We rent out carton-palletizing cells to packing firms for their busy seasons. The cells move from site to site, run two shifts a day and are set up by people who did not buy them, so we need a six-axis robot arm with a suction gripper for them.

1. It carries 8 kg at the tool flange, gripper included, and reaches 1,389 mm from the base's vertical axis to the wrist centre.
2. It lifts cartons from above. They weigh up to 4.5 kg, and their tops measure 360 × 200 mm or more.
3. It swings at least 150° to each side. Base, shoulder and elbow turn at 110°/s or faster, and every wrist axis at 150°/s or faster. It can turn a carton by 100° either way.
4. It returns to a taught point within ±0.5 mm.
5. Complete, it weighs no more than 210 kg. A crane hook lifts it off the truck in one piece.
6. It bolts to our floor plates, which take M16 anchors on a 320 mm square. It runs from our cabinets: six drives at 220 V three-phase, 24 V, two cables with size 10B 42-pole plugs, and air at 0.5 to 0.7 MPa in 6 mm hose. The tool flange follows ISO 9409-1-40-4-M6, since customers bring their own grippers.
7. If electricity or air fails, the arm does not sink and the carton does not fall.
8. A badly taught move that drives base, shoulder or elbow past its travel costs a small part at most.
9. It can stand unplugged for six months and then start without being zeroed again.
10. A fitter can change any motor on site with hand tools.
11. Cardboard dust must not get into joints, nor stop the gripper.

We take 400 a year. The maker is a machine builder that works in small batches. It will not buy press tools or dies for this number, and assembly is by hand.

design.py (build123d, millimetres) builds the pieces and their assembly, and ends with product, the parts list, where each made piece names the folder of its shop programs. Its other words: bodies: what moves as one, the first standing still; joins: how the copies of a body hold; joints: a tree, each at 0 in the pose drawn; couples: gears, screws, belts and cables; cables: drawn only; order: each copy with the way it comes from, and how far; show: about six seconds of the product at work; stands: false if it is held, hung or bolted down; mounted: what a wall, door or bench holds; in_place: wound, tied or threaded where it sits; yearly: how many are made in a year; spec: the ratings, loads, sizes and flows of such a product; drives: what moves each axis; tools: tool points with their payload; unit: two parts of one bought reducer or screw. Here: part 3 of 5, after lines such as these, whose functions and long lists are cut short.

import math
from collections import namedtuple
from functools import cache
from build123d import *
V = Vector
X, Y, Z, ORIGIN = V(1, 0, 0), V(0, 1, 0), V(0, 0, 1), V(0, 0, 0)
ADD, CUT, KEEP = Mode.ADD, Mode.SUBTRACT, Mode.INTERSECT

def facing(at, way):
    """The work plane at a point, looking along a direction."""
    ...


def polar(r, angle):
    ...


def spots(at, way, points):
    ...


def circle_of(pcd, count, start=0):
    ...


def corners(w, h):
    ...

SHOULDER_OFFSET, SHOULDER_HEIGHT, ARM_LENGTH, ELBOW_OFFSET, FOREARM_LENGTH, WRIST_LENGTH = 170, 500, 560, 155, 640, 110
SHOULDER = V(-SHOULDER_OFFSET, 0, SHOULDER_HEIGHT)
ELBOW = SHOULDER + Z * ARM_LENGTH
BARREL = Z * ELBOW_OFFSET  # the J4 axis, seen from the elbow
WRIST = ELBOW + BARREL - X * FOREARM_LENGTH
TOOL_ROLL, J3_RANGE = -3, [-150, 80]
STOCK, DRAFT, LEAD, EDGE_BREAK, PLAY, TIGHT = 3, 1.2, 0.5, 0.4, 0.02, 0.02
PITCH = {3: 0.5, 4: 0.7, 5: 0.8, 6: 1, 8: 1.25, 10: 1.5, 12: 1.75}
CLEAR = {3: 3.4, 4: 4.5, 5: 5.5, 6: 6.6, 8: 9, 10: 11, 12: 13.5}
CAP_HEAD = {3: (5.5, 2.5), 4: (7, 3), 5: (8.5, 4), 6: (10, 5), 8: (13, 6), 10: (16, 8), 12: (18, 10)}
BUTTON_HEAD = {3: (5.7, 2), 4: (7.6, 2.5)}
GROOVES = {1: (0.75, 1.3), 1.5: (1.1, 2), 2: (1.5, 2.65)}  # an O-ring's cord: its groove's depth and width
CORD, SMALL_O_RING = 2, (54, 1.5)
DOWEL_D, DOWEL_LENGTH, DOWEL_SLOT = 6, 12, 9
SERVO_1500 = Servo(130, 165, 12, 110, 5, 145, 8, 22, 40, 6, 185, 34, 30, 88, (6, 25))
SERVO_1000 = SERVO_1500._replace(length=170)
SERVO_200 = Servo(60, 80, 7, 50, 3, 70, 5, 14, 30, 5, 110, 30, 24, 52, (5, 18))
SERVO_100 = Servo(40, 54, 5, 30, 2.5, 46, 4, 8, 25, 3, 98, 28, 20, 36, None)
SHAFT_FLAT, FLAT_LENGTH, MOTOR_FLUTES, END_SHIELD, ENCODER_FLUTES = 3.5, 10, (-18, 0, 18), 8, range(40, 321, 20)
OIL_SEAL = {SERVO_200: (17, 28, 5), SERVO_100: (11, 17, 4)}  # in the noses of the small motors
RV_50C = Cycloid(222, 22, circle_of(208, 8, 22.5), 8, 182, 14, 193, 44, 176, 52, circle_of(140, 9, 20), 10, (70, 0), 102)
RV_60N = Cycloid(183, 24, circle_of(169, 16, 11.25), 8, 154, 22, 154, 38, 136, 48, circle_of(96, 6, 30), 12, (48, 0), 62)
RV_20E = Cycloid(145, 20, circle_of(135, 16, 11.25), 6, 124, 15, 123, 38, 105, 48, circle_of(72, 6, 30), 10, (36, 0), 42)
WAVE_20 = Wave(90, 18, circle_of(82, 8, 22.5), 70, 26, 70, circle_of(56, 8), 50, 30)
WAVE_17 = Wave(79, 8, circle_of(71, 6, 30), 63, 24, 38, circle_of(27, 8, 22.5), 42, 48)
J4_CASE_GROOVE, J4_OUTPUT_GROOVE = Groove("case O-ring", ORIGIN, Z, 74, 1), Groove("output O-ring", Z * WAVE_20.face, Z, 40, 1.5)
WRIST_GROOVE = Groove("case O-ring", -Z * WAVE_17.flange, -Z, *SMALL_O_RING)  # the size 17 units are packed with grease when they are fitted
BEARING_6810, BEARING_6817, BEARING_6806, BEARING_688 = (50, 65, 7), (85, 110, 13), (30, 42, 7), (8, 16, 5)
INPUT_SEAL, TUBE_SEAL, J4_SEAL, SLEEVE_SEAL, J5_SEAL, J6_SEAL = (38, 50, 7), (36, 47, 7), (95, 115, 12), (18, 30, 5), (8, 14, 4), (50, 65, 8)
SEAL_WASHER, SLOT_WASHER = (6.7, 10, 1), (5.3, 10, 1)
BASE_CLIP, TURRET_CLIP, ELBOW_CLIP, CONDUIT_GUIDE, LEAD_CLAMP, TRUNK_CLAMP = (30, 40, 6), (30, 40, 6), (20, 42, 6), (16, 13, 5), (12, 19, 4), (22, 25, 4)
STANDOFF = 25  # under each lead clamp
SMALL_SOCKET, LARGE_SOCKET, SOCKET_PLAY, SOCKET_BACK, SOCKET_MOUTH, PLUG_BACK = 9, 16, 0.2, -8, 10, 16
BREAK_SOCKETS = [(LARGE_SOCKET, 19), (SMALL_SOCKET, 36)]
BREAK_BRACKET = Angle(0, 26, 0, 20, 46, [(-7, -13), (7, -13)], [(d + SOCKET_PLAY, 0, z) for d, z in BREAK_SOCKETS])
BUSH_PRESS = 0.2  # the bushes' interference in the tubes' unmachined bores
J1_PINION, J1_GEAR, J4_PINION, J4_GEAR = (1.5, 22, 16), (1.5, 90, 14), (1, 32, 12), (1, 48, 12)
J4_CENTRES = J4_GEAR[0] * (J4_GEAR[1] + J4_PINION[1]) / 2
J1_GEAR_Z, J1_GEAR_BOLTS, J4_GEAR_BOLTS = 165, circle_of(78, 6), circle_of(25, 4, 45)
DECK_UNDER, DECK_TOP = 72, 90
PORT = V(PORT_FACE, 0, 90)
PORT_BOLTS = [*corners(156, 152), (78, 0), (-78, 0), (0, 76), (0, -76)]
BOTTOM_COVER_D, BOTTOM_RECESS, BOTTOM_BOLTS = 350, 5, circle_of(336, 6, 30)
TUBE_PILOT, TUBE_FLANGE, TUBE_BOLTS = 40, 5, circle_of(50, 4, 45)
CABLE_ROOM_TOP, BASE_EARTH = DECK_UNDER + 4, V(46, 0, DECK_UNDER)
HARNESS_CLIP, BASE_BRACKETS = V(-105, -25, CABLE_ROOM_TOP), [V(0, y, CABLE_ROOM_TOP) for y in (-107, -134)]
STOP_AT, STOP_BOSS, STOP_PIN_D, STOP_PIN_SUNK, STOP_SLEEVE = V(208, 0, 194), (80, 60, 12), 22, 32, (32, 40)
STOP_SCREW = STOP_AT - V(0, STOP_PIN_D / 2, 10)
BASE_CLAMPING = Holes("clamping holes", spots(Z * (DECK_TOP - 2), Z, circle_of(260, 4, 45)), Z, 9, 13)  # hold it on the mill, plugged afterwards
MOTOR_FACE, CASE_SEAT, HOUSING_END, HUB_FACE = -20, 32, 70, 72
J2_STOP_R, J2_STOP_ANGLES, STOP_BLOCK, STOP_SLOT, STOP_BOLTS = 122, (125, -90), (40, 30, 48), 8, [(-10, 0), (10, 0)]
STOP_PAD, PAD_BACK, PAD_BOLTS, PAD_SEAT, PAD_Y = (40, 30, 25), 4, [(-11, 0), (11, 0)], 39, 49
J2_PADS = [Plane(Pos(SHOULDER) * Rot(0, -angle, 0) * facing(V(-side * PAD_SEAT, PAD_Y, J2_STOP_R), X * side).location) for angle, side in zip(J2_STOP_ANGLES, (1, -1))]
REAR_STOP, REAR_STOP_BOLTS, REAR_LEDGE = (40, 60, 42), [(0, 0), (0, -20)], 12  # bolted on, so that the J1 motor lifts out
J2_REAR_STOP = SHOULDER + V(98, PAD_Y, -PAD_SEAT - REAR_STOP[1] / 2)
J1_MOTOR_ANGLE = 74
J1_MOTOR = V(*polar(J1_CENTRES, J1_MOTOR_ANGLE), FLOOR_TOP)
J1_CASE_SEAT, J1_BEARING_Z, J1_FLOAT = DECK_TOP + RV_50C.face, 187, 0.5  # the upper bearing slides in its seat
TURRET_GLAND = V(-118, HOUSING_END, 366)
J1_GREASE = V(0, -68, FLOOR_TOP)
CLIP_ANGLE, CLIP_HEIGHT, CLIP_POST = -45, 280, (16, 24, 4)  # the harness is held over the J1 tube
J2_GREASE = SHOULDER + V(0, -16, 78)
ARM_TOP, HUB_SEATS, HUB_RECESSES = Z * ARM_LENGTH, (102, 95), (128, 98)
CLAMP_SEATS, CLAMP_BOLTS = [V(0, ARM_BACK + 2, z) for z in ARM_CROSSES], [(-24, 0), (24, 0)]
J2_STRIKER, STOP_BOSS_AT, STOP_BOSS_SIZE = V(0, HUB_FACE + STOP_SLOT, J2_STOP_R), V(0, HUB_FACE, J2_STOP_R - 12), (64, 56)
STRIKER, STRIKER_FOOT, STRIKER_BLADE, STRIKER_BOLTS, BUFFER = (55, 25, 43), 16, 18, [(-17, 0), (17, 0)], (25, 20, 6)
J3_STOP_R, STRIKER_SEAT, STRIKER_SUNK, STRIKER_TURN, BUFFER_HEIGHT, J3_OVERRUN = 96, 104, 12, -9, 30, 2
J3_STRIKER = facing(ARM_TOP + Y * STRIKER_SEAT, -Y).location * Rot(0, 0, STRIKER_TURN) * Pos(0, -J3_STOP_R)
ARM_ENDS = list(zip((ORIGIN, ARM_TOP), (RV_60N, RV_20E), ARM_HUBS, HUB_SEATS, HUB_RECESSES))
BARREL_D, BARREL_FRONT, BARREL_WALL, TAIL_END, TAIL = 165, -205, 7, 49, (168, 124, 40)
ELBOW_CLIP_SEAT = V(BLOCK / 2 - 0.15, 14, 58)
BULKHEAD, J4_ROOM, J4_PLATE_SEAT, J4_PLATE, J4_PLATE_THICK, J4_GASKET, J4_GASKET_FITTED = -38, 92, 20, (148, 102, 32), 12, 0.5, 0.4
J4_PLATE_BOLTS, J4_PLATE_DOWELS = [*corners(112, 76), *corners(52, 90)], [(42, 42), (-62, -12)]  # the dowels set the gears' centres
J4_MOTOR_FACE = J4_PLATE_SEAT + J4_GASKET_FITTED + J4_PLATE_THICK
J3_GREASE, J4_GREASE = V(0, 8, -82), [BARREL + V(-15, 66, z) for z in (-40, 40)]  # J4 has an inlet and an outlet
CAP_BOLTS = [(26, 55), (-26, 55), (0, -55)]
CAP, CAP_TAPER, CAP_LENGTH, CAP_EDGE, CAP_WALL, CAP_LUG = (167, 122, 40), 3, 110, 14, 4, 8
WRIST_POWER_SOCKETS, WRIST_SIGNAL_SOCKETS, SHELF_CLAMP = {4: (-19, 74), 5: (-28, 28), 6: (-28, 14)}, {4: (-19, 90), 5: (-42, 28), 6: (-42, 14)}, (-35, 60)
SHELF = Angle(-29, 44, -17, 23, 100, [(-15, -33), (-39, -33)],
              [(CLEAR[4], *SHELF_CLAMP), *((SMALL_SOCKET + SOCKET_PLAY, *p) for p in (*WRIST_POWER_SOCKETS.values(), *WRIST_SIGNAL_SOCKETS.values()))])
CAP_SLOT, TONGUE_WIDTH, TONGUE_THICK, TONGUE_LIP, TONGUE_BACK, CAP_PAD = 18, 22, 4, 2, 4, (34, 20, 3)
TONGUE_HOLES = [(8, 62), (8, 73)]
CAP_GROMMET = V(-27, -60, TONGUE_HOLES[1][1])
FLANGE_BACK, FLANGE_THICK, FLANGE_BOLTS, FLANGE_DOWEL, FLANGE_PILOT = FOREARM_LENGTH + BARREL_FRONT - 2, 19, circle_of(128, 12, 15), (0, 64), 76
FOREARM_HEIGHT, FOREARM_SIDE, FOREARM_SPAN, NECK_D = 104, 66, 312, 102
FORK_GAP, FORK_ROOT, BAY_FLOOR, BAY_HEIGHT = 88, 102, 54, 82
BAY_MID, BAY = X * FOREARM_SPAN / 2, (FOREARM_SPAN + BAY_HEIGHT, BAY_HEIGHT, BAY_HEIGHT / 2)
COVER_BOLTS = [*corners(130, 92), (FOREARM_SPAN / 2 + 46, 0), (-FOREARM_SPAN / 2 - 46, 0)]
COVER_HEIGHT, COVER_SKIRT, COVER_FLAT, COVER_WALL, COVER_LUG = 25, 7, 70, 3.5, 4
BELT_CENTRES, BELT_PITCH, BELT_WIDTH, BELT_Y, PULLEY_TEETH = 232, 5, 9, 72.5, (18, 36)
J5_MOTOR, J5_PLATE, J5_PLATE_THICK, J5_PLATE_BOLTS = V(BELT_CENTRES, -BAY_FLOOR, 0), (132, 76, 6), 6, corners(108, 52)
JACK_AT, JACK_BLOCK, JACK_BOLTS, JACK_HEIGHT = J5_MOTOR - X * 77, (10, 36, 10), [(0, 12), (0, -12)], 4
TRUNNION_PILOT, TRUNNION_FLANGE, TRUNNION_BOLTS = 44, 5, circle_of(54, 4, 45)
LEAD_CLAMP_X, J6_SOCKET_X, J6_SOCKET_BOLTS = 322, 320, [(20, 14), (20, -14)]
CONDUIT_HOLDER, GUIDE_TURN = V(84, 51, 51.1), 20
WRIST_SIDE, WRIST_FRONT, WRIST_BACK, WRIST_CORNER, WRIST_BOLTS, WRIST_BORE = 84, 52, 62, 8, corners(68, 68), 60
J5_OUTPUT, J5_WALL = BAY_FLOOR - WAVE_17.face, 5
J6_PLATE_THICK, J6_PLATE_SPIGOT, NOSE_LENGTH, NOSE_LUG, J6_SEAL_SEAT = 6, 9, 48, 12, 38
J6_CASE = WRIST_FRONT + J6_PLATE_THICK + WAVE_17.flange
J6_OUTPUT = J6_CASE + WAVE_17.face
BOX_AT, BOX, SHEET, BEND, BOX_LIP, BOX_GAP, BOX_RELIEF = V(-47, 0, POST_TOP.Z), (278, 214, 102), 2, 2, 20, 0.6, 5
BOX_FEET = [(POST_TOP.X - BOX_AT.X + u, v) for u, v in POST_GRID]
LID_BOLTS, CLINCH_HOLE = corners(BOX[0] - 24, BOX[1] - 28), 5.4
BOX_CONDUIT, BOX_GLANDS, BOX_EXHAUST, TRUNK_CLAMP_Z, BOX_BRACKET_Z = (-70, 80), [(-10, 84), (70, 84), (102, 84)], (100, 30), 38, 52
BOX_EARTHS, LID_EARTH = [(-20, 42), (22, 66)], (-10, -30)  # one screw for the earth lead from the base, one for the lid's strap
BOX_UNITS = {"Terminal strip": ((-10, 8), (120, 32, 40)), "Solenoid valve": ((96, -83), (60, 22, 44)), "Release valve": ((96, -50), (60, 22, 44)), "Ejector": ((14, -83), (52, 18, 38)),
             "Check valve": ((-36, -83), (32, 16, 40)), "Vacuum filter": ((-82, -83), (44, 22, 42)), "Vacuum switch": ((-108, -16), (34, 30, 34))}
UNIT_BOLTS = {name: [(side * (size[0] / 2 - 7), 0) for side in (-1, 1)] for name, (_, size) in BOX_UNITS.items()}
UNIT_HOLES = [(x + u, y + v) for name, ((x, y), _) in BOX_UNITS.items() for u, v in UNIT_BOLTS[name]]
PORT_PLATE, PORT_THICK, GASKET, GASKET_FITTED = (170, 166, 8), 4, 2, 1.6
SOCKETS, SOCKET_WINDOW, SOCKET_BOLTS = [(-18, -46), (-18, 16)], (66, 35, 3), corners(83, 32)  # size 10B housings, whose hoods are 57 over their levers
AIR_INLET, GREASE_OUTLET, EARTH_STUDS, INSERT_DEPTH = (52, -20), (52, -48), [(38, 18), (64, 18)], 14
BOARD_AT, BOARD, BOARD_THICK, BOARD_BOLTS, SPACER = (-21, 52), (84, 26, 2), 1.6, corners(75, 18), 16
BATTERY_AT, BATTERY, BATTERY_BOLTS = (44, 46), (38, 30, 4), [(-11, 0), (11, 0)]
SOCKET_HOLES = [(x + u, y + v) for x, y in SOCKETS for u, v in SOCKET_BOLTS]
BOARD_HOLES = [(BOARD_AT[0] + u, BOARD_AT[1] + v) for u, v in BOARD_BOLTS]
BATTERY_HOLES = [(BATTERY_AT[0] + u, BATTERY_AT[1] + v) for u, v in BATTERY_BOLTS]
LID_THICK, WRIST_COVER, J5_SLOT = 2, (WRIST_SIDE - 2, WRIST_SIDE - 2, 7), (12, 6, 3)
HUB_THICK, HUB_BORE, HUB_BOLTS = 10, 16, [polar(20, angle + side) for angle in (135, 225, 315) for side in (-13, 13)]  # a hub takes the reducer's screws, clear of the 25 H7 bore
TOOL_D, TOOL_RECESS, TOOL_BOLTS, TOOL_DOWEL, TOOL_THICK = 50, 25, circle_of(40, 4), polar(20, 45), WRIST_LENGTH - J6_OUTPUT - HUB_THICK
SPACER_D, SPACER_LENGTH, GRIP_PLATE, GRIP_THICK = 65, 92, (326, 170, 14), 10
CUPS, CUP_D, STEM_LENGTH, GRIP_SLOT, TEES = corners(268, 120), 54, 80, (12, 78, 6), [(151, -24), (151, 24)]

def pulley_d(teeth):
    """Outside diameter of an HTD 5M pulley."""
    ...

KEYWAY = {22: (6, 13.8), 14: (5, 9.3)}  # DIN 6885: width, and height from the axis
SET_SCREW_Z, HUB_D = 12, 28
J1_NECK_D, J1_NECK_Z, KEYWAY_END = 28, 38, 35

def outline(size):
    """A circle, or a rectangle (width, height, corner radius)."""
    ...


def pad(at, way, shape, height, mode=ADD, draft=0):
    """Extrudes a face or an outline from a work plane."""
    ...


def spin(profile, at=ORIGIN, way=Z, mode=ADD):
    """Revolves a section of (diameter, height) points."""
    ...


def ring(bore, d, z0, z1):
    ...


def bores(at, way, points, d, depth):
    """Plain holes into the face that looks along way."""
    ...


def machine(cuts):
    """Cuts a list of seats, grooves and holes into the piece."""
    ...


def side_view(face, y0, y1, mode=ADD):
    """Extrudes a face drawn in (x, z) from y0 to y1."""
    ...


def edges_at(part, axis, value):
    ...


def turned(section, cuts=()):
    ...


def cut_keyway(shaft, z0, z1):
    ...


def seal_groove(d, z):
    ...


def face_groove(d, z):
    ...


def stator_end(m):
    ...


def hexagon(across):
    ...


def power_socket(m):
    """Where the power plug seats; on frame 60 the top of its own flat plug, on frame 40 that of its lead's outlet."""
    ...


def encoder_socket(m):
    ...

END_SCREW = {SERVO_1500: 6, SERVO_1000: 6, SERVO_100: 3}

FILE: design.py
def key_seat(m):
    return V(KEYWAY[m.shaft][1] - 0.3 - m.key[0], 0, m.collar + 3 + m.key[1] / 2)


def make_key(m):
    with BuildPart() as key:
        pad(key_seat(m), X, Rot(0, 0, 90) * outline((m.key[1], m.key[0], m.key[0] / 2)), m.key[0])
    return key.part


def make_brake(m):
    top, bore, room = stator_end(m), m.shaft + 4, 0.56 * m.frame + 1
    low, disc = top - m.brake, top - m.brake / 2
    d = m.pcd - CAP_HEAD[m.screw][0] - 2
    with BuildPart() as brake:
        spin([(bore, low), (d, low, m.frame / 32), (d, top, 1), (bore, top), (bore, disc + 2.2), (room, disc + 2.2), (room, disc - 2.2), (bore, disc - 2.2)])
        if m.frame > 100:
            for p in spots(Z * (low + 10), Z, circle_of(d + 4, 4, 33)):
                pad(p, Z, 14, m.brake - 12)
                pad(p, -Z, 8.5, 5)
        else:
            pad(power_socket(m), -X, (m.frame / 6, 14, 1), 12)
    return brake.part


def make_encoder(m):
    low, top = -m.length, m.encoder - m.length
    with BuildPart() as encoder:
        spin([(0, low), (m.cap - 2, low, m.frame / 40), (m.cap, top), (m.cap - 10, top), (m.cap - 10, low + 6), (0, low + 6)])
        if m.frame > 100:
            bores(Z * low, -Z, [polar(m.cap / 2 + 1, angle) for angle in ENCODER_FLUTES], 7, m.encoder - 5)
            pad(encoder_socket(m), -X, (24, 24, 3), 6)
            pad(encoder_socket(m), X, 17, 8)
        else:
            pad(encoder_socket(m), -X, (m.frame / 6, 14, 1), 14)
    return encoder.part


def make_plug(thread, length):
    """A round keyed plug with its coupling nut."""
    return turned([(thread, 0), (thread + 5, 0, 1), (thread + 5, length - 8, 1), (thread, length - 8), (thread - 4, length), (0, length), (0, length - 11), (thread, length - 11)])


# ================================================================ Bought: reducers, mounting face at z = 0, output along +z
def make_cycloid_case(rv):
    race = rv.carrier - 8
    with BuildPart() as case:
        spin([(race, -rv.back), (rv.spigot - PLAY, -rv.back, 1), (rv.spigot - PLAY, 0), (rv.d, 0, LEAD), (rv.d, rv.flange, LEAD), (rv.body, rv.flange), (rv.body, rv.front, 1),
              (rv.carrier + 0.1, rv.front), (rv.carrier + 0.1, 29), (race, 29), (race, 16), (race - 6, 16), (race - 6, 2), (race, 2)])
        seal_groove(rv.spigot, -6)
        bores(Z * rv.flange, Z, rv.bolts, CLEAR[rv.screw], rv.flange)
    return case.part


def make_main_bearing(rv):
    return turned(ring(rv.carrier - 20, rv.carrier - 8, 0, 12))


def make_carrier(rv):
    waist, lip, seat = rv.carrier - 20.06, rv.carrier - 14, BEARING_6810[1] - TIGHT
    hollow = [(52, rv.face), (52, -6), (61, -6), (61, -7), (seat, -7), (seat, -rv.back)] if rv is RV_50C else [(21, rv.face), (21, -6), (40, -6), (40, -rv.back)]
    with BuildPart() as carrier:
        spin([(lip, -rv.back), (lip, -10.03), (waist, -10.03), (waist, 28.03), (lip, 28.03), (lip, 30), (rv.carrier - PLAY, 30), (rv.carrier - PLAY, rv.face, 1), *hollow])
        face_groove(rv.seal, rv.face)
        bores(Z * rv.face, Z, rv.out_bolts, rv.out_screw, 22)
        bores(Z * rv.face, Z, [rv.dowel], DOWEL_D, DOWEL_LENGTH / 2)
    return carrier.part


def make_input_gear():
    """Comes with the reducer; drawn from the motor's flange face."""
    with BuildPart() as gear:
        spin([(22, 6, LEAD), (INPUT_SEAL[0], 6, LEAD), (INPUT_SEAL[0], 44, 1), (20, 44), (20, 94, 1), (11, 94), (11, 50), (CLEAR[6], 50), (CLEAR[6], 40.5), (22, 40.5)])
        cut_keyway(SERVO_1500.shaft, SERVO_1500.collar, KEYWAY_END)
    return gear.part


def make_centre_pinion():
    with BuildPart() as pinion:
        spin([(38, -27), (42 - PLAY, -27, LEAD), (42 - PLAY, -23), (90, -23), (90, -15), (54, -15), (54, -14), (BEARING_6810[0], -14), (BEARING_6810[0], 14, 1), (38, 14)])
        bores(-Z * 15, Z, J1_GEAR_BOLTS, 5, 8)
    return pinion.part


def make_circular_spline(unit):
    d = unit.d - PLAY
    section = {20: [(30.1, -24), (60, -24), (60, -18), (d, -18), (d, 0, LEAD), (70.1, 0), (70.1, -2), (74.1, -2), (74.1, -9), (52.1, -9), (52.1, -20), (30.1, -20)],
               17: [(44, -10), (48 - PLAY, -10, 0.3), (48 - PLAY, -8), (d, -8), (d, 0, LEAD), (63 - PLAY, 0), (63 - PLAY, 21, LEAD), (38.1, 21), (38.1, 19), (50.1, 19), (50.1, 11), (44, 11)]}
    with BuildPart() as case:
        spin(section[20 if unit is WAVE_20 else 17])
        bores(ORIGIN, Z, unit.bolts, CLEAR[4], unit.flange)
        machine([J4_CASE_GROOVE if unit is WAVE_20 else WRIST_GROOVE])
    return case.part


def make_flexspline(unit):
    """The flexspline with the inner race of the crossed roller bearing, which is the output flange."""
    d = unit.output - PLAY
    section = {20: [(50.1, -19), (52, -19), (52, -8.97), (74, -8.97), (74, -2.03), (d, -2.03), (d, unit.face, LEAD), (30.1, unit.face), (30.1, -9), (50.1, -9)],
               17: [(42.1, -8), (43.9, -8), (43.9, 11.03), (50, 11.03), (50, 18.97), (d, 18.97), (d, unit.face, LEAD), (0, unit.face), (0, 10), (42.1, 10)]}
    with BuildPart() as output:
        spin(section[20 if unit is WAVE_20 else 17])
        bores(Z * unit.face, Z, unit.out_bolts, 4, 10)
        if unit is WAVE_20:
            machine([J4_OUTPUT_GROOVE])
    return output.part


def make_wave_generator(unit):
    with BuildPart() as cam:
        if unit is WAVE_20:
            d = unit.pilot - PLAY
            spin([(19, -40), (d, -40, 0.3), (d, -19.9), (unit.cam, -19.9), (unit.cam, -9.1), (d, -9.1), (d, 25), (19, 25)])
            bores(-Z * 40, -Z, J4_GEAR_BOLTS, 3, 8)
        else:
            spin([(8, -10.5), (10.4, -10.5), (10.4, -8), (unit.cam, -8), (unit.cam, 0, LEAD), (16, 0), (16, 4.5), (CLEAR[3], 4.5), (CLEAR[3], 2), (8, 2)])
            pad(V(SHAFT_FLAT + 1 + PLAY, 0, 2), -Z, (2, 6, 0), FLAT_LENGTH - 1)
    return cam.part


# ================================================================ Bought: bearings, seals, fasteners
def race(size):
    return size[0] + 0.32 * (size[1] - size[0])


def make_inner_ring(size):
    bore, width, r = size[0], size[2], race(size)
    return turned([(bore, 0), (r, 0), (r, 0.3 * width), (r + 1.6, 0.3 * width), (r + 1.6, 0.7 * width), (r, 0.7 * width), (r, width), (bore, width)])


def make_outer_ring(size):
    d, width, r = size[1], size[2], race(size) + 0.08
    low, high = 0.3 * width - 0.03, 0.7 * width + 0.03
    return turned([(r, 0.3), (d - 3, 0.3), (d - 3, 0), (d, 0), (d, width), (d - 3, width), (d - 3, width - 0.3), (r, width - 0.3), (r, high), (r + 1.6, high), (r + 1.6, low), (r, low)])


def make_lip_seal(size):
    """Its open side, toward the grease, looks along +z."""
    bore, d, width = size
    lip = min(1, (d - bore) / 11, width / 6)
    return turned([(bore + 2 * lip, 0), (d, 0, lip / 2), (d, width, lip / 2), (d - 3 * lip, width), (d - 3 * lip, 1.5 * lip), (bore + 4 * lip, 1.5 * lip), (bore + 3 * lip, width - lip),
                   (bore + lip, width - lip), (bore - 0.2, width - 2.5 * lip), (bore - 0.2, width - 3.5 * lip)])


def make_o_ring(bore, cord=CORD):
    with BuildPart() as o_ring:
        Torus((bore + cord) / 2, cord / 2)
    return o_ring.part


def make_screw(kind, d, length):
    end = min(0.12 * d, 0.6)
    head, key = {"Cap": CAP_HEAD, "Button": BUTTON_HEAD, "Set": {4: (4, 2), 6: (6, 3)}}[kind][d]
    top = {"Cap": [(d, 0), (head, 0), (head, d, d / 10)], "Button": [(d, 0), (head, 0), (head, 0.08 * d), (0.9 * head, 0.22 * d), (0.45 * head, 0.55 * d)], "Set": [(d, 0)]}[kind]
    with BuildPart() as screw:
        spin([(0, -length), (d, -length, end), *top, (0, top[-1][1])])
        pad(Z * top[-1][1], -Z, hexagon(key), (0.55 if kind == "Cap" else 0.36) * d, CUT)
    return screw.part


def make_washer(bore, d, thick):
    return turned(ring(bore, d, 0, thick))


def make_nut(d, across, height):
    with BuildPart() as nut:
        pad(ORIGIN, Z, hexagon(across), height)
        bores(Z * height, Z, [(0, 0)], d, height)
    return nut.part


def make_dowel():
    return turned([(0, 0), (DOWEL_D, 0, 0.6), (DOWEL_D, DOWEL_LENGTH, 0.6), (0, DOWEL_LENGTH)])


def make_clinch_nut():
    return turned([(4, -0.9), (CLINCH_HOLE, -0.9), (CLINCH_HOLE, 0), (7.9, 0), (7.9, 2), (4, 2)])


def make_grease_plug():
    with BuildPart() as plug:
        spin([(0, -8), (8, -8, 0.6), (8, 0), (12, 0), (12, 3, LEAD), (0, 3)])
        pad(Z * 3, -Z, hexagon(4), 4, CUT)
    return plug.part


def make_eye_bolt():
    with BuildPart() as eye:
        spin([(0, -20.5), (12, -20.5, 0.6), (12, 0), (30, 0), (28, 5), (16, 11), (0, 11)])
        with Locations(Plane.XZ.shift_origin(Z * 26.5)):
            Torus(21, 5.5)
    return eye.part


def make_buffer():
    d, height, stud = BUFFER
    return turned([(0, -stud_length(stud)), (stud, -stud_length(stud), LEAD), (stud, 0), (d, 0), (d, height, 1), (0, height)])


def make_stop_sleeve():
    bore = STOP_PIN_D - 0.7  # stretched 3 % over the pin
    return turned([(bore, 0, 1), (STOP_SLEEVE[0], 0), (*STOP_SLEEVE, 1), (bore, STOP_SLEEVE[1])])


def make_stop_pad():
    length, width, height = STOP_PAD
    with BuildPart() as stop:
        pad(ORIGIN, Z, (length, width, 3), height)
        fillet(edges_at(stop, Z, height), 2)
        bores(Z * height, Z, PAD_BOLTS, CAP_HEAD[5][0] + 1, height - PAD_BACK)
        bores(Z * PAD_BACK, Z, PAD_BOLTS, CLEAR[5], PAD_BACK)
    return stop.part


def make_belt():
    small, large = (pulley_d(teeth) / 2 for teeth in PULLEY_TEETH)
    angle = 90 - math.degrees(math.asin((large - small) / BELT_CENTRES))
    with BuildPart() as belt:
        for back, mode in ((1.6, ADD), (0.02, CUT)):
            (x0, y0), (x1, y1) = polar(large + back, angle), polar(small + back, angle)
            with BuildSketch():
                with BuildLine():
                    ThreePointArc((x0, y0), (-large - back, 0), (x0, -y0))
                    Line((x0, -y0), (BELT_CENTRES + x1, -y1))
                    ThreePointArc((BELT_CENTRES + x1, -y1), (BELT_CENTRES + small + back, 0), (BELT_CENTRES + x1, y1))
                    Line((BELT_CENTRES + x1, y1), (x0, y0))
                make_face()
            extrude(amount=BELT_WIDTH, dir=Z, mode=mode)
    return belt.part


# ================================================================ Bought: harness hardware and pneumatics
def make_fitting(thread, across, length, bore):
    """A gland, conduit fitting or bulkhead union, with its thread along -z."""
    # Glands and conduit fittings close round the leads in two halves, and are drawn shut
    with BuildPart() as fitting:
        spin([(0, -10), (thread, -10, 0.6), (thread, 0), (across - 1, 0), (across - 1, length, 2), (0, length)])
        pad(ORIGIN, Z, hexagon(across), 5)
        bores(Z * length, Z, [(0, 0)], bore, length + 10)
    return fitting.part


def make_grommet(d, bore, grip):
    return turned([(bore, -grip), (d + 0.2, -grip, LEAD), (d + 0.2, 0), (d + 6, 0), (d + 6, 3, 1), (bore, 3, LEAD)])


def make_cable_bush():
    return turned([(20, -24, LEAD), (24, -24, LEAD), (24, 0), (30, 0), (30, 2), (20, 2, 1.5)])


def make_liner_bush(bore, d, flange, length):
    with BuildPart() as bush:
        spin([(bore, -length), (d + BUSH_PRESS, -length, LEAD), (d + BUSH_PRESS, 0), (flange, 0), (flange, 2, LEAD), (bore, 2)])
        fillet(min(edges_at(bush, Z, 2), key=lambda edge: edge.length), 1.2)
    return bush.part


def make_hole_plug():
    """Its two ribs grip the hole's wall."""
    d = BASE_CLAMPING.d
    return turned([(0, -8), (d - 1, -8), (d + 0.6, -5), (d - 1, -5), (d + 0.6, -2), (d - 1, -2), (d - 1, 0), (d + 4, 0), (d + 4, 2, LEAD), (0, 2)])


def make_sheet_grommet(d, bore):
    """Its bead springs out behind the sheet."""
    return turned([(bore, -4), (d - 1, -4), (d + 1.2, -SHEET), (d + 0.2, -SHEET), (d + 0.2, 0), (d + 6, 0), (d + 6, 3, 1), (bore, 3, LEAD)])


CONDUIT_D, LUG_END = 28, V(15, 0, 3.5)


def make_conduit_clamp():  # this and the next two open to take their cables, and are drawn shut
    with BuildPart() as clamp:
        side_view(Pos(0, CONDUIT_D / 2 + 3) * outline(CONDUIT_D + 6.5), -9, 9)
        pad(ORIGIN, Z, (62, 18, 3), 6)
        side_view(Pos(0, CONDUIT_D / 2 + 3) * outline(CONDUIT_D + 0.5), -9, 9, CUT)
        split(bisect_by=Plane.XY)
        bores(Z * 6, Z, CLAMP_BOLTS, CLEAR[5], 6)
    return clamp.part


def stud_length(d):
    return 2 * d - 4


def make_stud_clip(bore, reach, stud):
    with BuildPart() as clip:
        spin([(0, -stud_length(stud)), (stud, -stud_length(stud), LEAD), (stud, 0), (0, 0)])
        pad(ORIGIN, Z, hexagon(2 * stud - 2), reach - bore / 2 - 0.5)
        spin(ring(bore, bore + 6, -8, 8), Z * reach, X)
    return clip.part


def make_cable_clamp(bore, reach, screw):
    with BuildPart() as clamp:
        pad(ORIGIN, Z, 9, reach - bore / 2 - 0.5)
        spin(ring(bore, bore + 5, -6, 6), Z * reach, Y)
        bores(ORIGIN, -Z, [(0, 0)], screw, 7.5)
    return clamp.part


def make_conduit_guide():
    """A smooth eye with rounded mouths, in which the gripper's conduit slides and turns."""
    bore, reach, stud = CONDUIT_GUIDE
    with BuildPart() as guide:
        spin(ring(bore, bore + 7, -5, 5), Z * reach, X)
        fillet([e for e in guide.edges().filter_by(GeomType.CIRCLE) if e.radius < bore / 2 + 1], 3)
        spin([(0, -stud_length(stud)), (stud, -stud_length(stud), LEAD), (stud, 0), (0, 0)])
        pad(ORIGIN, Z, hexagon(2 * stud - 2), reach - bore / 2 - 2)
    return guide.part


def make_standoff():
    with BuildPart() as standoff:
        pad(ORIGIN, Z, hexagon(8), STANDOFF)
        pad(Z * STANDOFF, Z, 4, 6)
        bores(ORIGIN, -Z, [(0, 0)], 4, 10)
    return standoff.part


def make_earth_stud():
    return turned([(0, 0), (4, 0), (4, 10, 0.48), (0, 10)])


def make_earth_lug():
    """A ring terminal on its serrated washer, which bites through the paint."""
    with BuildPart() as lug:
        pad(ORIGIN, Z, 8, 2)
        pad(V(7, 0, 1), Z, (14, 4, 0), 1)
        pad(LUG_END, -X, 4.5, 8)
        bores(Z * 2, Z, [(0, 0)], 4.3, 2)
    return lug.part


def make_socket(male):
    """A size 10B bulkhead housing with its locking pins. The male insert lies deep and has a key; the female one stands high, with a keyway at the other end."""
    with BuildPart() as socket:
        pad(ORIGIN, Z, (93, 43, 4), 4)
        pad(ORIGIN, Z, (73, 43, 5), 28)
        pad(ORIGIN, -Z, (64, 34, 3), INSERT_DEPTH)
        pad(Z * 28, -Z, (64, 34, 3), 16, CUT)
        if male:
            pad(V(29, 0, 12), Z, (6, 4, 0), 14)
        else:
            pad(Z * 12, Z, (58, 28, 2), 15)
            pad(V(-27, 0, 12), Z, (6, 4, 0), 15, CUT)
        for p in spots(Z * 18, Z, corners(44, 43)):
            pad(p, Y * math.copysign(1, p.Y), 5, 2)
        bores(Z * 4, Z, SOCKET_BOLTS, CLEAR[4], 4)
    return socket.part


def make_slim_socket(d):
    """Its collar lies on the sheet at z = 0, and two sprung barbs catch behind the sheet."""
    with BuildPart() as barbs:
        spin([(d - 1, SHEET), (d + 1, SHEET), (d, SHEET + 2), (d - 1, SHEET + 2)])
        pad(ORIGIN, Z, (d + 2, 3, 0), SOCKET_MOUTH, KEEP)
    with BuildPart() as socket:
        spin([(0, SOCKET_BACK), (d, SOCKET_BACK, 1), (d, -1.5), (d + 2, -1.5), (d + 2, 0), (d, 0), (d, SOCKET_MOUTH, 0.3), (d - 2, SOCKET_MOUTH, 0.3), (d - 2, -2), (0, -2)])
        for side in (-1, 1):
            pad(Y * 1.75 * side, Z, (d + 2, 0.5, 0), SOCKET_MOUTH - 1.5, CUT)
        pad(ORIGIN, Z, (d + 2, 4, 0), 0.5, CUT)
        add(barbs.part)
        pad(V(0, d / 2 - 1.2, -2), Z, (1.5, 1.6, 0), SOCKET_MOUTH)  # key
    return socket.part


def make_slim_plug(d):
    with BuildPart() as plug:
        spin([(0, -2), (d - 2, -2, LEAD), (d - 2, PLUG_BACK, LEAD), (0, PLUG_BACK)])
        pad(V(0, d / 2 - 1.2, -2), Z, (1.5, 1.6, 0), SOCKET_MOUTH + 1, CUT)
    return plug.part


def make_j6_socket():
    with BuildPart() as socket:
        pad(X * 18, Z, (16, 38, 4), 4)
        pad(X * 2, Z, (24, 22, 2), 14)
        pad(V(-10, 0, 7), X, (16, 10, 2), 8, CUT)
        bores(Z * 4, Z, J6_SOCKET_BOLTS, CLEAR[4], 4)
    return socket.part


def make_j6_plug():
    with BuildPart() as plug:
        pad(V(-2, 0, 7), -X, (16, 10, 2), 24)
        pad(V(-16, 0, 12), Z, (10, 6, 1), 2)  # latch
    return plug.part


def make_battery():
    with BuildPart() as pack:
        pad(ORIGIN, -Z, BATTERY, 62)
        bores(ORIGIN, Z, BATTERY_BOLTS, 3, 7)
    return pack.part


def make_box_unit(name):
    length, width, height = BOX_UNITS[name][1]
    with BuildPart() as unit:
        pad(ORIGIN, Z, (length, width, 2), height)
        if name == "Terminal strip":
            bores(Z * height, Z, [(8 * k - 52, v) for k in range(14) for v in (-9, 9)], 4, 8)
        elif name in ("Solenoid valve", "Release valve"):
            pad(V(12, 0, height), Z, (28, width, 2), 24)
        elif name == "Ejector":
            pad(V(12, 0, height), Z, 14, 8)
        elif name == "Vacuum filter":
            pad(Z * height, Z, 20, 22)
        bores(ORIGIN, -Z, UNIT_BOLTS[name], 4, 9)
    return unit.part


def make_cup_stem():
    """A sprung cup holder with a side barb; the plate's face is at z = 0."""
    with BuildPart() as stem:
        spin([(0, -18), (10, -18, 0.6), (10, 0), (13, 0), (13, 16), (10, 16), (10, STEM_LENGTH), (6, STEM_LENGTH), (6, STEM_LENGTH + 6, LEAD), (0, STEM_LENGTH + 6)])
        pad(ORIGIN, Z, hexagon(16), 8)
        pad(Z * STEM_LENGTH, -Z, hexagon(13), 14)
        pad(Z * (STEM_LENGTH - 7), X, 5, 14)
        bores(V(14, 0, STEM_LENGTH - 7), X, [(0, 0)], 3.2, 14)
        bores(Z * (STEM_LENGTH + 6), Z, [(0, 0)], 3.5, 16)
    return stem.part


def make_suction_cup():
    return turned([(6, 0), (22, 0), (24, 6), (CUP_D - 6, 9), (CUP_D - 1, 13), (CUP_D - 6, 17), (36, 20), (CUP_D, 28), (CUP_D, 31), (CUP_D - 3, 31), (30, 21), (30, 19), (CUP_D - 10, 13), (20, 9), (6, 9)])


def make_distributor():
    with BuildPart() as tee:
        spin([(0, -7), (5, -7, LEAD), (5, 0), (10, 0), (10, 40, 1), (0, 40)])
        pad(ORIGIN, Z, hexagon(12), 6)
        pad(V(-12, 0, 30), X, 9, 12)
        pad(V(0, -12, 18), Y, 9, 24)
        for mouth, way, depth in ((V(0, -12, 18), -Y, 12), (V(0, 12, 18), Y, 12), (V(-12, 0, 30), -X, 12), (Z * 40, Z, 25)):
            bores(mouth, way, [(0, 0)], 6, 6)
            bores(mouth, way, [(0, 0)], 4.5 if way == Z else 3.5, depth)
    return tee.part


def make_vacuum_sensor():
    with BuildPart() as sensor:
        spin([(0, -6), (6, -6, LEAD), (6, 2), (0, 2)])
        pad(Z * 2, Z, (9, 10, 1), 14)
    return sensor.part


# ================================================================ Places
def place(at, way, turn=0):
    return facing(at, way).location * Rot(0, 0, turn)


def on(frame, points, z=0, flip=False):
    """Places on a frame's plane z; flipped ones look the other way."""
    return [frame * Pos(u, v, z) * Rot(180 * flip, 0, 0) for u, v in points]


def ring_in(frame, groove):
    return frame * place(groove.at, groove.way) * Pos(Z * (groove.cord / 2 - GROOVES[groove.cord][0])) * make_o_ring(groove.bore, groove.cord)


MIDDLE, FLIP, J4_AXIS = [(0, 0)], Rot(180, 0, 0), ELBOW + BARREL
MOTOR = {
    1: place(J1_MOTOR, -Z, 90 - J1_MOTOR_ANGLE),
    2: place(SHOULDER + Y * MOTOR_FACE, Y, 90),
    3: place(ELBOW + Y * MOTOR_FACE, Y),
    4: place(J4_AXIS + V(J4_MOTOR_FACE, J4_CENTRES, 0), -X, -90),
    5: place(WRIST + J5_MOTOR, -Y),
    6: place(WRIST - X * (WRIST_FRONT - J6_PLATE_SPIGOT), -X),
}
SERVO = {1: SERVO_1000, 2: SERVO_1500, 3: SERVO_1000, 4: SERVO_200, 5: SERVO_200, 6: SERVO_100}
ROTOR = {**MOTOR, 1: MOTOR[1] * Rot(0, 0, 90), 4: MOTOR[4] * Rot(0, 0, 180 / J4_PINION[1])}
REDUCER = {
    1: place(Z * J1_CASE_SEAT, -Z),
    2: place(SHOULDER + Y * CASE_SEAT, Y),
    3: place(ELBOW + Y * CASE_SEAT, Y),
    4: place(J4_AXIS + X * BULKHEAD, -X),
    5: place(WRIST - Y * BAY_FLOOR, Y),
    6: place(WRIST - X * J6_CASE, -X),
}
RV = {1: RV_50C, 2: RV_60N, 3: RV_20E}
TUBE_AT, CENTRE_GEAR_AT, BOTTOM_AT, PLATE_AT = Pos(Z * DECK_UNDER), Pos(Z * J1_GEAR_Z), place(Z * BOTTOM_RECESS, -Z), place(PORT + X * GASKET_FITTED, X)
BOARD_PLACE = PLATE_AT * Pos(*BOARD_AT, -SPACER) * FLIP
J4_SHAFT_AT, J4_GEAR_AT, J4_SEAT_AT, CAP_AT = (place(p, X) for p in (WRIST + X * FLANGE_BACK, J4_AXIS - X * 4, J4_AXIS + X * J4_PLATE_SEAT, J4_AXIS + X * TAIL_END))
J4_PLATE_AT, SHELF_AT = J4_SEAT_AT * Pos(Z * J4_GASKET_FITTED), place(J4_AXIS + X * J4_MOTOR_FACE, X)
WRIST_POWER_AT, WRIST_SIGNAL_AT = ({j: SHELF_AT * place(V(y, SHELF.top - SHEET, at), Y) for j, (y, at) in sockets.items()} for sockets in (WRIST_POWER_SOCKETS, WRIST_SIGNAL_SOCKETS))

STANDOFFS = [SHELF_AT * place(V(SHELF_CLAMP[0], SHELF.top, SHELF_CLAMP[1]), Y), place(WRIST + V(LEAD_CLAMP_X, -FORK_GAP / 2, 0), Y, 90)]  # the forearm's clamp lies on the J4 axis
NEAR_CHEEK, FAR_CHEEK, NOSE_AT, WRIST_COVER_AT = place(WRIST - Y * BAY_FLOOR, -Y), place(WRIST + Y * BAY_FLOOR, Y), place(WRIST - X * WRIST_FRONT, -X), place(WRIST + X * WRIST_BACK, X)
COVERS = [place(WRIST + BAY_MID + way * FOREARM_SIDE, way) for way in (-Y, Y)]
CLAMPS = [place(SHOULDER + p, Y) for p in CLAMP_SEATS]
STOP_BLOCK_AT, REAR_STOP_AT, STRIKER_AT = place(SHOULDER + J2_STRIKER, -Y), place(J2_REAR_STOP, X), Pos(SHOULDER) * J3_STRIKER
BUFFERS = [STRIKER_AT * place(way * STRIKER_BLADE / 2 + Z * BUFFER_HEIGHT, way) for way in (-X, X)]
GUIDE_AT = Pos(WRIST + CONDUIT_HOLDER) * Rot(0, 0, GUIDE_TURN)
TURRET_CLIP_AT = Rot(0, 0, CLIP_ANGLE) * place(V(TURRET_CLIP[1], 0, CLIP_HEIGHT), -X, 90)
OUTLET_AT, J6_SOCKET_AT = PLATE_AT * Pos(*GREASE_OUTLET, PORT_THICK), FAR_CHEEK * Pos(X * J6_SOCKET_X)
JACK_PLACE, BOX_PLACE = place(WRIST + JACK_AT, -Y), Pos(ELBOW + BOX_AT)
HUB_AT = place(WRIST - X * J6_OUTPUT, -X, TOOL_ROLL)
TOOL_FLANGE_AT = HUB_AT * Pos(Z * HUB_THICK)
TOOL_AT = TOOL_FLANGE_AT * Pos(Z * TOOL_THICK)
GRIP_AT = TOOL_AT * Pos(Z * (SPACER_LENGTH + GRIP_THICK))
STEMS = [GRIP_AT * Pos(u, v) * Rot(0, 0, math.copysign(90, -v) * (u > 0)) for u, v in CUPS]
SENSOR_AT = GRIP_AT * place(V(TEES[1][0], TEES[1][1] + 12, 18), Y)
TONGUE_AT = CAP_AT * place(V(CAP_GROMMET.X, CAP_GROMMET.Y + TONGUE_LIP + TONGUE_THICK, 0), -Y)
LID_STUD_AT = BOX_PLACE * place(V(*LID_EARTH, BOX[2] + SHEET), -Z, -90)
EARTHS = [*(p * Rot(0, 0, 90) for p in on(PLATE_AT, EARTH_STUDS, 0, True)), place(BASE_EARTH, -Z),
          *(BOX_PLACE * place(V(*p, SHEET), Z, turn) for p, turn in zip(BOX_EARTHS, (180, -90))), LID_STUD_AT * Pos(Z * SHEET)]
BRACKET_AT = {1: place(BASE_BRACKETS[0], -Z, 90), 2: place(BASE_BRACKETS[1], -Z, 90), 3: BOX_PLACE * place(V(BOX_GLANDS[0][0], BOX[1] / 2 - SHEET, BOX_BRACKET_Z), -Y, 180)}
POWER_BREAK, SIGNAL_BREAK = ({j: frame * place(V(0, -SHEET, z), Y) for j, frame in BRACKET_AT.items()} for _, z in BREAK_SOCKETS)
TRUNK_CLAMP_AT = BOX_PLACE * place(V(BOX_CONDUIT[0], BOX[1] / 2 - SHEET, TRUNK_CLAMP_Z), -Y)
PLUGS = [place(J1_GREASE, Z), place(J2_GREASE, -Y), *(place(SHOULDER + at + Y * seat, Y) for at, _, _, seat, _ in ARM_ENDS),
         place(ELBOW + J3_GREASE, -Z), *(place(ELBOW + p, Y) for p in J4_GREASE), OUTLET_AT * Pos(Z * 16)]
SEAL_WASHER_AT, SLOT_WASHERS = {j: ROTOR[j] * Pos(Z * 50) for j in RV}, on(MOTOR[5], J5_PLATE_BOLTS, J5_PLATE_THICK)

# Screws into metal are set with medium thread locker; the earth screws are locked by their serrated washers.
Screws = namedtuple("Screws", "kind d length body places")
MOTOR_BODY = {1: "turret", 2: "turret", 3: "elbow", 4: "elbow", 5: "forearm", 6: "wrist"}
SCREWS = {
    **{f"J{j} motor": Screws("Cap", m.screw, length, MOTOR_BODY[j], on(MOTOR[j], circle_of(m.pcd, 4, 45), -m.flange, True))
       for (j, m), length in zip(SERVO.items(), (25, 25, 25, 12, 12, 12))},
    **{f"J{j} case": Screws("Cap", rv.screw, length, MOTOR_BODY[j], on(REDUCER[j], rv.bolts, rv.flange)) for (j, rv), length in zip(RV.items(), (35, 40, 35))},
    **{f"J{j} shaft end": Screws("Cap", 6, 20, f"J{j} rotor", on(SEAL_WASHER_AT[j], MIDDLE, SEAL_WASHER[2])) for j in RV},
    "J1 carrier": Screws("Cap", 10, 35, "base", on(REDUCER[1], RV_50C.out_bolts, J1_CASE_SEAT - DECK_UNDER)),
    "J2 carrier": Screws("Cap", 12, 40, "arm", on(REDUCER[2], RV_60N.out_bolts, HUB_SEATS[0] - CASE_SEAT)),
    "J3 carrier": Screws("Cap", 10, 30, "arm", on(REDUCER[3], RV_20E.out_bolts, HUB_SEATS[1] - CASE_SEAT)),
    "centre gear": Screws("Cap", 5, 20, "J1 gear", on(CENTRE_GEAR_AT, J1_GEAR_BOLTS, J1_GEAR[2])),
    "cable tube": Screws("Cap", 4, 12, "base", on(TUBE_AT, TUBE_BOLTS, -TUBE_FLANGE, True)),
    "stop pin": Screws("Set", 6, 16, "base", [place(STOP_SCREW + Y * (PLAY - 16), -Y)]),
    "stop block": Screws("Cap", 10, 65, "arm", on(STOP_BLOCK_AT, STOP_BOLTS, STOP_BLOCK[2])),
    "bottom cover": Screws("Button", 4, 8, "base", on(BOTTOM_AT, BOTTOM_BOLTS, SHEET)),
    "connector plate": Screws("Cap", 4, 12, "base", on(PLATE_AT, PORT_BOLTS, PORT_THICK)),
    "sockets": Screws("Button", 4, 8, "base", on(PLATE_AT, SOCKET_HOLES, PORT_THICK + 4)),
    "plate earth": Screws("Button", 4, 6, "base", [p * Pos(Z * 2) for p in EARTHS[:2]]),
    "base earth": Screws("Button", 4, 8, "base", on(EARTHS[2], MIDDLE, 2)),
    "base brackets": Screws("Button", 4, 8, "base", [p for j in (1, 2) for p in on(BRACKET_AT[j], BREAK_BRACKET.bolts, SHEET)]),
    "spacers": Screws("Button", 3, 10, "base", on(PLATE_AT, BOARD_HOLES, PORT_THICK)),
    "battery": Screws("Button", 3, 10, "base", on(PLATE_AT, BATTERY_HOLES, PORT_THICK)),
    "board": Screws("Button", 3, 10, "base", on(BOARD_PLACE, BOARD_BOLTS, BOARD_THICK)),
    "striker": Screws("Cap", 8, 20, "arm", on(STRIKER_AT, STRIKER_BOLTS, STRIKER_FOOT / 2)),
    "rear stop": Screws("Cap", 10, 60, "turret", on(REAR_STOP_AT, REAR_STOP_BOLTS, REAR_STOP[2])),
    **{name: Screws("Cap", 5, 12, "turret", on(seat.location, PAD_BOLTS, PAD_BACK)) for name, seat in zip(("front pad", "rear pad"), J2_PADS)},
    "clamps": Screws("Cap", 5, 16, "arm", [p for clamp in CLAMPS for p in on(clamp, CLAMP_BOLTS, 6)]),
    "J4 case": Screws("Cap", 4, 25, "elbow", on(REDUCER[4], WAVE_20.bolts, -WAVE_20.flange, True)),
    "J4 output": Screws("Cap", 4, 16, "forearm", on(REDUCER[4], WAVE_20.out_bolts, WAVE_20.face + 8)),
    "J4 gear": Screws("Cap", 3, 12, "J4 input", on(J4_GEAR_AT, J4_GEAR_BOLTS, J4_GEAR[2])),
    "J4 plate": Screws("Cap", 4, 20, "elbow", on(J4_PLATE_AT, J4_PLATE_BOLTS, J4_PLATE_THICK)),
    **{f"J{j} hub": Screws("Set", 4, 5, f"J{j} rotor", [ROTOR[j] * place(V(HUB_D / 2, 0, SET_SCREW_Z), X)]) for j in (4, 5)},
    "shelf": Screws("Button", 4, 8, "elbow", on(SHELF_AT, SHELF.bolts, SHEET)),
    "shelf clamp": Screws("Button", 4, 8, "elbow", on(STANDOFFS[0], MIDDLE, -SHEET, True)),
    "forearm clamp": Screws("Cap", 4, 16, "forearm", on(NEAR_CHEEK, [(LEAD_CLAMP_X, 0)])),
    "J6 socket": Screws("Cap", 4, 12, "forearm", on(J6_SOCKET_AT, J6_SOCKET_BOLTS, 4)),
    "rear cap": Screws("Cap", 4, 16, "elbow", on(CAP_AT, CAP_BOLTS, CAP_LUG)),
    "forearm": Screws("Cap", 6, 30, "forearm", on(J4_SHAFT_AT, FLANGE_BOLTS, -FLANGE_THICK, True)),
    "J5 case": Screws("Cap", 4, 20, "forearm", on(NEAR_CHEEK, WAVE_17.bolts, 13)),
    "J5 output": Screws("Cap", 4, 12, "wrist", on(REDUCER[5], WAVE_17.out_bolts, WAVE_17.face + J5_WALL)),
    "J5 shaft end": Screws("Cap", 3, 8, "J5 input", on(REDUCER[5], MIDDLE, 4.5)),
    "J5 plate": Screws("Cap", 5, 16, "forearm", on(MOTOR[5], J5_PLATE_BOLTS, J5_PLATE_THICK + SLOT_WASHER[2])),
    "tension block": Screws("Cap", 4, 20, "forearm", on(JACK_PLACE, JACK_BOLTS, JACK_BLOCK[2])),
    "jack": Screws("Cap", 4, 20, "forearm", [MOTOR[5] * place(V(-J5_PLATE[0] / 2 - 20, 0, JACK_HEIGHT), -X)]),
    "trunnion": Screws("Cap", 4, 12, "forearm", on(FAR_CHEEK, TRUNNION_BOLTS, TRUNNION_FLANGE)),
    "near cover": Screws("Cap", 4, 12, "forearm", on(COVERS[0], COVER_BOLTS, COVER_LUG)),
    "far cover": Screws("Cap", 4, 12, "forearm", on(COVERS[1], COVER_BOLTS, COVER_LUG)),
    "J6 shaft end": Screws("Cap", 3, 8, "J6 rotor", on(REDUCER[6], MIDDLE, 4.5)),
    "J6 case": Screws("Cap", 4, 25, "wrist", on(REDUCER[6], WAVE_17.bolts)),
    "nose": Screws("Cap", 4, 20, "wrist", on(NOSE_AT, WRIST_BOLTS, NOSE_LUG)),
    "wrist cover": Screws("Button", 4, 8, "wrist", on(WRIST_COVER_AT, WRIST_BOLTS, LID_THICK)),
    "output hub": Screws("Cap", 4, 12, "flange", on(HUB_AT, WAVE_17.out_bolts, HUB_THICK / 2)),
    "tool flange": Screws("Cap", 4, 10, "flange", on(TOOL_FLANGE_AT, HUB_BOLTS, TOOL_THICK / 2)),
    "gripper": Screws("Cap", 6, 110, "flange", on(GRIP_AT, TOOL_BOLTS)),
    "box units": Screws("Button", 4, 10, "elbow", on(BOX_PLACE, UNIT_HOLES, 0, True)),
    "box earth": Screws("Button", 4, 8, "elbow", on(BOX_PLACE, BOX_EARTHS, 0, True)),
    "box bracket": Screws("Button", 4, 10, "elbow", on(BRACKET_AT[3], BREAK_BRACKET.bolts, -SHEET, True)),
    "trunk clamp": Screws("Button", 4, 8, "elbow", on(TRUNK_CLAMP_AT, MIDDLE, -SHEET, True)),
    "box": Screws("Cap", 6, 12, "elbow", on(BOX_PLACE, BOX_FEET, SHEET)),
    "lid": Screws("Button", 4, 8, "elbow", on(BOX_PLACE, LID_BOLTS, BOX[2] + SHEET)),
}


def screw_name(kind, d, length):
    return f"{kind} screw M{d}x{length}"


def all_screws(*size):
    screw = make_screw(*size)
    return [p * screw for group in SCREWS.values() if group[:3] == size for p in group.places]


def screws_of(name):
    same = [key for key, group in SCREWS.items() if group[:3] == SCREWS[name][:3] for _ in group.places]
    return [f"{screw_name(*SCREWS[name][:3])}-{k + 1}" for k, key in enumerate(same) if key == name]


# ================================================================ Words for the product
SERVO_NAME = {1: ("1 kW", 1), 2: ("1500 W", 1), 3: ("1 kW", 2), 4: ("200 W", 1), 5: ("200 W", 2), 6: ("100 W", 1)}
COPPER, BLACK, RUBBER = "#cf8660 paint", "#1e1f22 paint", "black rubber"


def motor(j, part):
    return "Servo {} {part}-{}".format(*SERVO_NAME[j], part=part)


def servo(j, parts=("stator", "rotor", "brake", "encoder", "oil seal")):
    return [motor(j, part) for part in parts if part != "oil seal" or SERVO[j] in OIL_SEAL]


def copies(name, *numbers):
    return [f"{name}-{k}" for k in numbers]


def cycloid(j):
    return [f"J{j} reducer case-1", *copies(f"J{j} main bearing", 1, 2)]


def wrist_connectors(half):
    return [*copies(f"Wrist power {half}", 1, 2, 3), *copies(f"Wrist signal {half}", 1, 2, 3)]


def break_connectors(half, *axes):
    return [*copies(f"Motor lead {half}", *axes), *copies(f"Encoder lead {half}", *axes)]


def xyz(v):
    return [round(c, 4) for c in v]


def point(frame, *at):
    return (frame * Pos(*at)).position


def along(frame):
    return point(frame, Z) - frame.position


def put(names, way=None, travel=60):
    return {"put": [names] if isinstance(names, str) else names, **({"from": xyz(way), "travel": travel} if way else {})}


def lead_in(names, *moves):
    """Round a corner: the moves from its place outward."""
    return {"put": names, "path": [xyz(move) for move in moves]}


def fasten(name, beyond=10):
    group = SCREWS[name]
    return put(screws_of(name), along(group.places[0]), group.length + beyond)


def aside(name, way, travel, *steps):
    return [{"group": name, "steps": list(steps)}, put("@" + name, way, travel)]


def made(folder, material, finish):
    return {"folder": folder, "material": material, "finish": finish}


def bought(name, grams, finish="steel", material="steel", threads=None):
    return {"bought": name, "grams": round(grams, 1), "finish": finish, "material": material, **({"threads": threads} if threads else {})}


def thread(d, start, end, male=False, pitch=None):
    return {"male": male, "d": d, "pitch": pitch or PITCH.get(d, 1.5), "from": xyz(start), "to": xyz(end)}


def tapped(points, d, z0, z1):
    return [thread(d, V(u, v, z0), V(u, v, z1)) for u, v in points]


def servo_pieces(j, torque, grams):
    m, power = SERVO[j], SERVO_NAME[j][0]
    name, large = f"AC servo motor 220 V {power}, {torque} N m, frame {m.frame}, with 24 V brake and 17-bit absolute encoder" + ", oil seal" * (m in OIL_SEAL), m.frame > 100
    return {
        f"Servo {power} stator": bought(name, 0.6 * grams, BLACK, threads=large and [thread(23, power_socket(m), power_socket(m) + X * 10, True, 1)]),
        f"Servo {power} rotor": bought(name, 0.22 * grams, threads=m in END_SCREW and tapped(MIDDLE, END_SCREW[m], m.reach, m.reach - 2.5 * END_SCREW[m])),
        f"Servo {power} brake": bought(name, 0.14 * grams, BLACK),
        f"Servo {power} encoder": bought(name, 0.04 * grams, BLACK, "aluminium", large and [thread(17, encoder_socket(m), encoder_socket(m) + X * 8, True, 1)]),
        **({} if large else {f"Servo {power} oil seal": bought(name, 3, RUBBER, "rubber FKM")}),
    }


def cycloid_pieces(j, name, grams):
    rv = RV[j]
    return {
        f"J{j} reducer case": bought(name, 0.35 * grams),
        f"J{j} main bearing": bought(name, 0.02 * grams),
        f"J{j} reducer carrier": bought(name, 0.57 * grams, threads=tapped(rv.out_bolts, rv.out_screw, rv.face, rv.face - 22)),
        f"J{j} input gear": bought(name, 0.04 * grams, threads=j == 1 and tapped(J1_GEAR_BOLTS, 5, -23, -15)),
    }


def wave_pieces(size, unit, name, grams):
    return {
        f"Circular spline {size}": bought(name, 0.5 * grams),
        f"Flexspline {size}": bought(name, 0.35 * grams, threads=tapped(unit.out_bolts, 4, unit.face, unit.face - 10)),
        f"Wave generator {size}": bought(name, 0.15 * grams, threads=size == 20 and tapped(J4_GEAR_BOLTS, 3, -40, -32)),
    }


def bearing_pieces(number, size, grams, seals=""):
    name = "ball bearing {}{} {}x{}x{}".format(number, seals, *size)
    return {f"Bearing {number} inner ring": bought(name, 0.4 * grams), f"Bearing {number} outer ring": bought(name, 0.6 * grams)}


def stud_clip(size, grams, finish="zinc steel"):
    bore, _, stud = size
    return bought(f"rubber-lined pipe clip {int(bore)} mm on an M{stud} stud", grams, finish, threads=[thread(stud, ORIGIN, -Z * stud_length(stud), True)])


def bearing(number, k=1):
    return [f"Bearing {number} inner ring-{k}", f"Bearing {number} outer ring-{k}"]


def hinge(name, parent, child, at, axis, limits=None):
    return {"name": name, "type": "hinge", "on": parent, "moves": child, "at": xyz(at), "axis": xyz(axis), **({"range": limits} if limits else {})}


def large_motor(j, gear, way):
    """Key, input gear, seal washer, end screw and O-ring go on the motor at the bench; then the motor goes on the joint."""
    out = along(MOTOR[j])
    side, key_side = (point(frame[j], X) - frame[j].position for frame in (MOTOR, ROTOR))
    return [*aside(f"J{j} motor", way, 400 if j == 1 else 200, put(servo(j)), put(f"Key 6x6x25-{j}", key_side, 20), put(gear, out),
                   put(f"Seal washer-{j}", out), fasten(f"J{j} shaft end", 50), put(f"Motor O-ring-{j}", out, 110)),
            fasten(f"J{j} motor", 180), put([f"Power plug-{j}", f"Encoder plug-{j}"], side, 14)]


def cable(d, finish, *legs, bend=0):
    """A lead along straight runs, each leg a body and its corners; the corners are bent at 3.3 diameters, or at its bundle's radius."""
    way = [(body, V(p)) for body, *points in legs for p in points]
    runs = [b[1] - a[1] for a, b in zip(way, way[1:])]
    out = [[way[0][0], way[0][1], runs[0]]]
    for (body, corner), before, after in zip(way[1:], runs, runs[1:]):
        back = max(max(3.3 * d, bend) * math.tan(math.radians(before.get_angle(after)) / 2), 1)
        out += [[body, corner - before.normalized() * back, before], [body, corner + after.normalized() * back, after]]
    out.append([way[-1][0], way[-1][1], runs[-1]])
    return {"d": d, "finish": finish, "through": [[body, xyz(p), xyz(run.normalized())] for body, p, run in out]}


def hose(d, finish, *points):
    """A free loop through (body, point, direction)."""
    return {"d": d, "finish": finish, "through": [[body, xyz(V(p)), xyz(V(way).normalized())] for body, p, way in points]}


def flow(bar, bore, frame, start, end):
    return {"of": "air", "bar": bar, "bore": bore, "in": xyz(point(frame, start)), "out": xyz(point(frame, end))}


def under_deck(lane):
    """A lane's corners: a slack bight that lets the connector plate be drawn out, the base's clip, and a free turn from there to the J1 tube."""
    level, out = HARNESS_CLIP.Z - BASE_CLIP[1] + lane[0], -lane[1]
    bight = [(122 + out, 45 - out), (122 + out, -78 - out), (HARNESS_CLIP.X - out, -78 - out)]
    return [V(x, y, level) for x, y in (*bight, (HARNESS_CLIP.X - out, 95 + out), (70 + out, 95 + out), (70 + out, -out), lane)]


def off_plate(*start):
    return point(PLATE_AT, *start), point(PLATE_AT, *start) - X * 20


def from_base(line):
    """From the connector plate up the J1 tube, and through the turret's pedestal into the conduit fitting."""
    lane, end = line.in_tube, TURRET_GLAND + V(line.in_conduit[0], 24, line.in_conduit[1])
    return cable(line.d, line.finish, ("base", *line.start, *under_deck(lane), (*lane, 120)), ("turret", (*lane, end.Z), (end.X, lane[1] + 8, end.Z), end), bend=BUNDLE_BEND)


def parted_in_base(d, finish, start, socket, lane, *on_turret):
    """A tail from the connector plate to its socket under the deck, and the motor's lead from there up the J1 tube."""
    first, second, third, *turn = under_deck(lane)
    return [cable(d, finish, ("base", *off_plate(*start, POLES), first, (second.X, -76, second.Z), point(socket, -Z * 66), point(socket, Z * SOCKET_BACK)), bend=BUNDLE_BEND),
            cable(d, finish, ("base", point(socket, Z * PLUG_BACK), point(socket, Z * 66), (third.X, -96, third.Z), *turn, (*lane, 120)), ("turret", (*lane, on_turret[0]), *on_turret[1:]), bend=BUNDLE_BEND)]


def round_j1_motor(plug):
    """The height at which it leaves the J1 axis, and its way round the motor's corner into its plug."""
    ahead = plug + V(polar(BUNDLE_BEND + 1, J1_MOTOR_ANGLE - 90))
    return plug.Z, ahead - V(polar(82, J1_MOTOR_ANGLE)), ahead, plug


def under_j2_motor(plug, height, *points):
    return height, *points, plug - Z * (BUNDLE_BEND + 1), plug


def up_into_box(name, height, *points):
    """A line of the conduit, on through the clamp in the box."""
    line = TRUNK[name]
    x, y = BOX_CONDUIT[0] + line.in_conduit[0], BOX_CONDUIT[1] + line.in_conduit[1]
    return cable(line.d, line.finish, ("elbow", in_box(x, y, -24), in_box(x, y, height), *points))


def down_gland(k, height, aside=0, end=-24):
    x, y = BOX_GLANDS[k]
    return in_box(x, y + aside, height), in_box(x, y + aside, end)


def parted_in_box(name, socket, aside):
    """A J3 line over to its socket in the box, and the motor's lead from there down through its gland."""
    line = TRUNK[name]
    crest = point(socket, Z * (SOCKET_BACK - 3.4 * line.d))
    return [up_into_box(name, crest.Z - BOX_PLACE.position.Z, crest, point(socket, Z * SOCKET_BACK)),
            cable(line.d, line.finish, ("elbow", point(socket, Z * PLUG_BACK), point(socket, Z * (PLUG_BACK + 7)), *down_gland(0, 16, aside)))]


def to_rear_cap(name, k, height, sockets, *way_round):
    """Unbroken through the box, round the barrel's far side, through its clip and up into the rear cap, where each motor's six cores go to their own socket."""
    x, y, low, level = TAIL_END + TONGUE_HOLES[k][1], CAP_GROMMET.X, ELBOW_CLIP_SEAT.Z - ELBOW_OFFSET, -41
    trunk = up_into_box(name, height, *down_gland(k + 1, height, end=-44), in_barrel(x, 97, -50), in_barrel(x, 50, low), in_barrel(x, y, low), in_barrel(x, y, -54))
    ways = [[in_barrel(x, y + 2, -54), in_barrel(x, y + 2, -48), point(sockets[4], Z * (SOCKET_BACK - 5))]]
    for j, side in ((5, 1.7), (6, -1.7)):
        under = sockets[j].position - J4_AXIS
        ways.append([in_barrel(x - 1, y + side, -54), *(in_barrel(u, v + side, level) for u, v in ((x - 1, y), *way_round, (under.X, under.Y)))])
    return [trunk, *(cable(3.4, TRUNK[name].finish, ("elbow", *way, point(socket, Z * SOCKET_BACK))) for way, socket in zip(ways, sockets.values()))]


def off_plug(socket, height):
    """Straight up from a plug on the shelf."""
    start = point(socket, Z * PLUG_BACK)
    return start, V(start.X, start.Y, height)
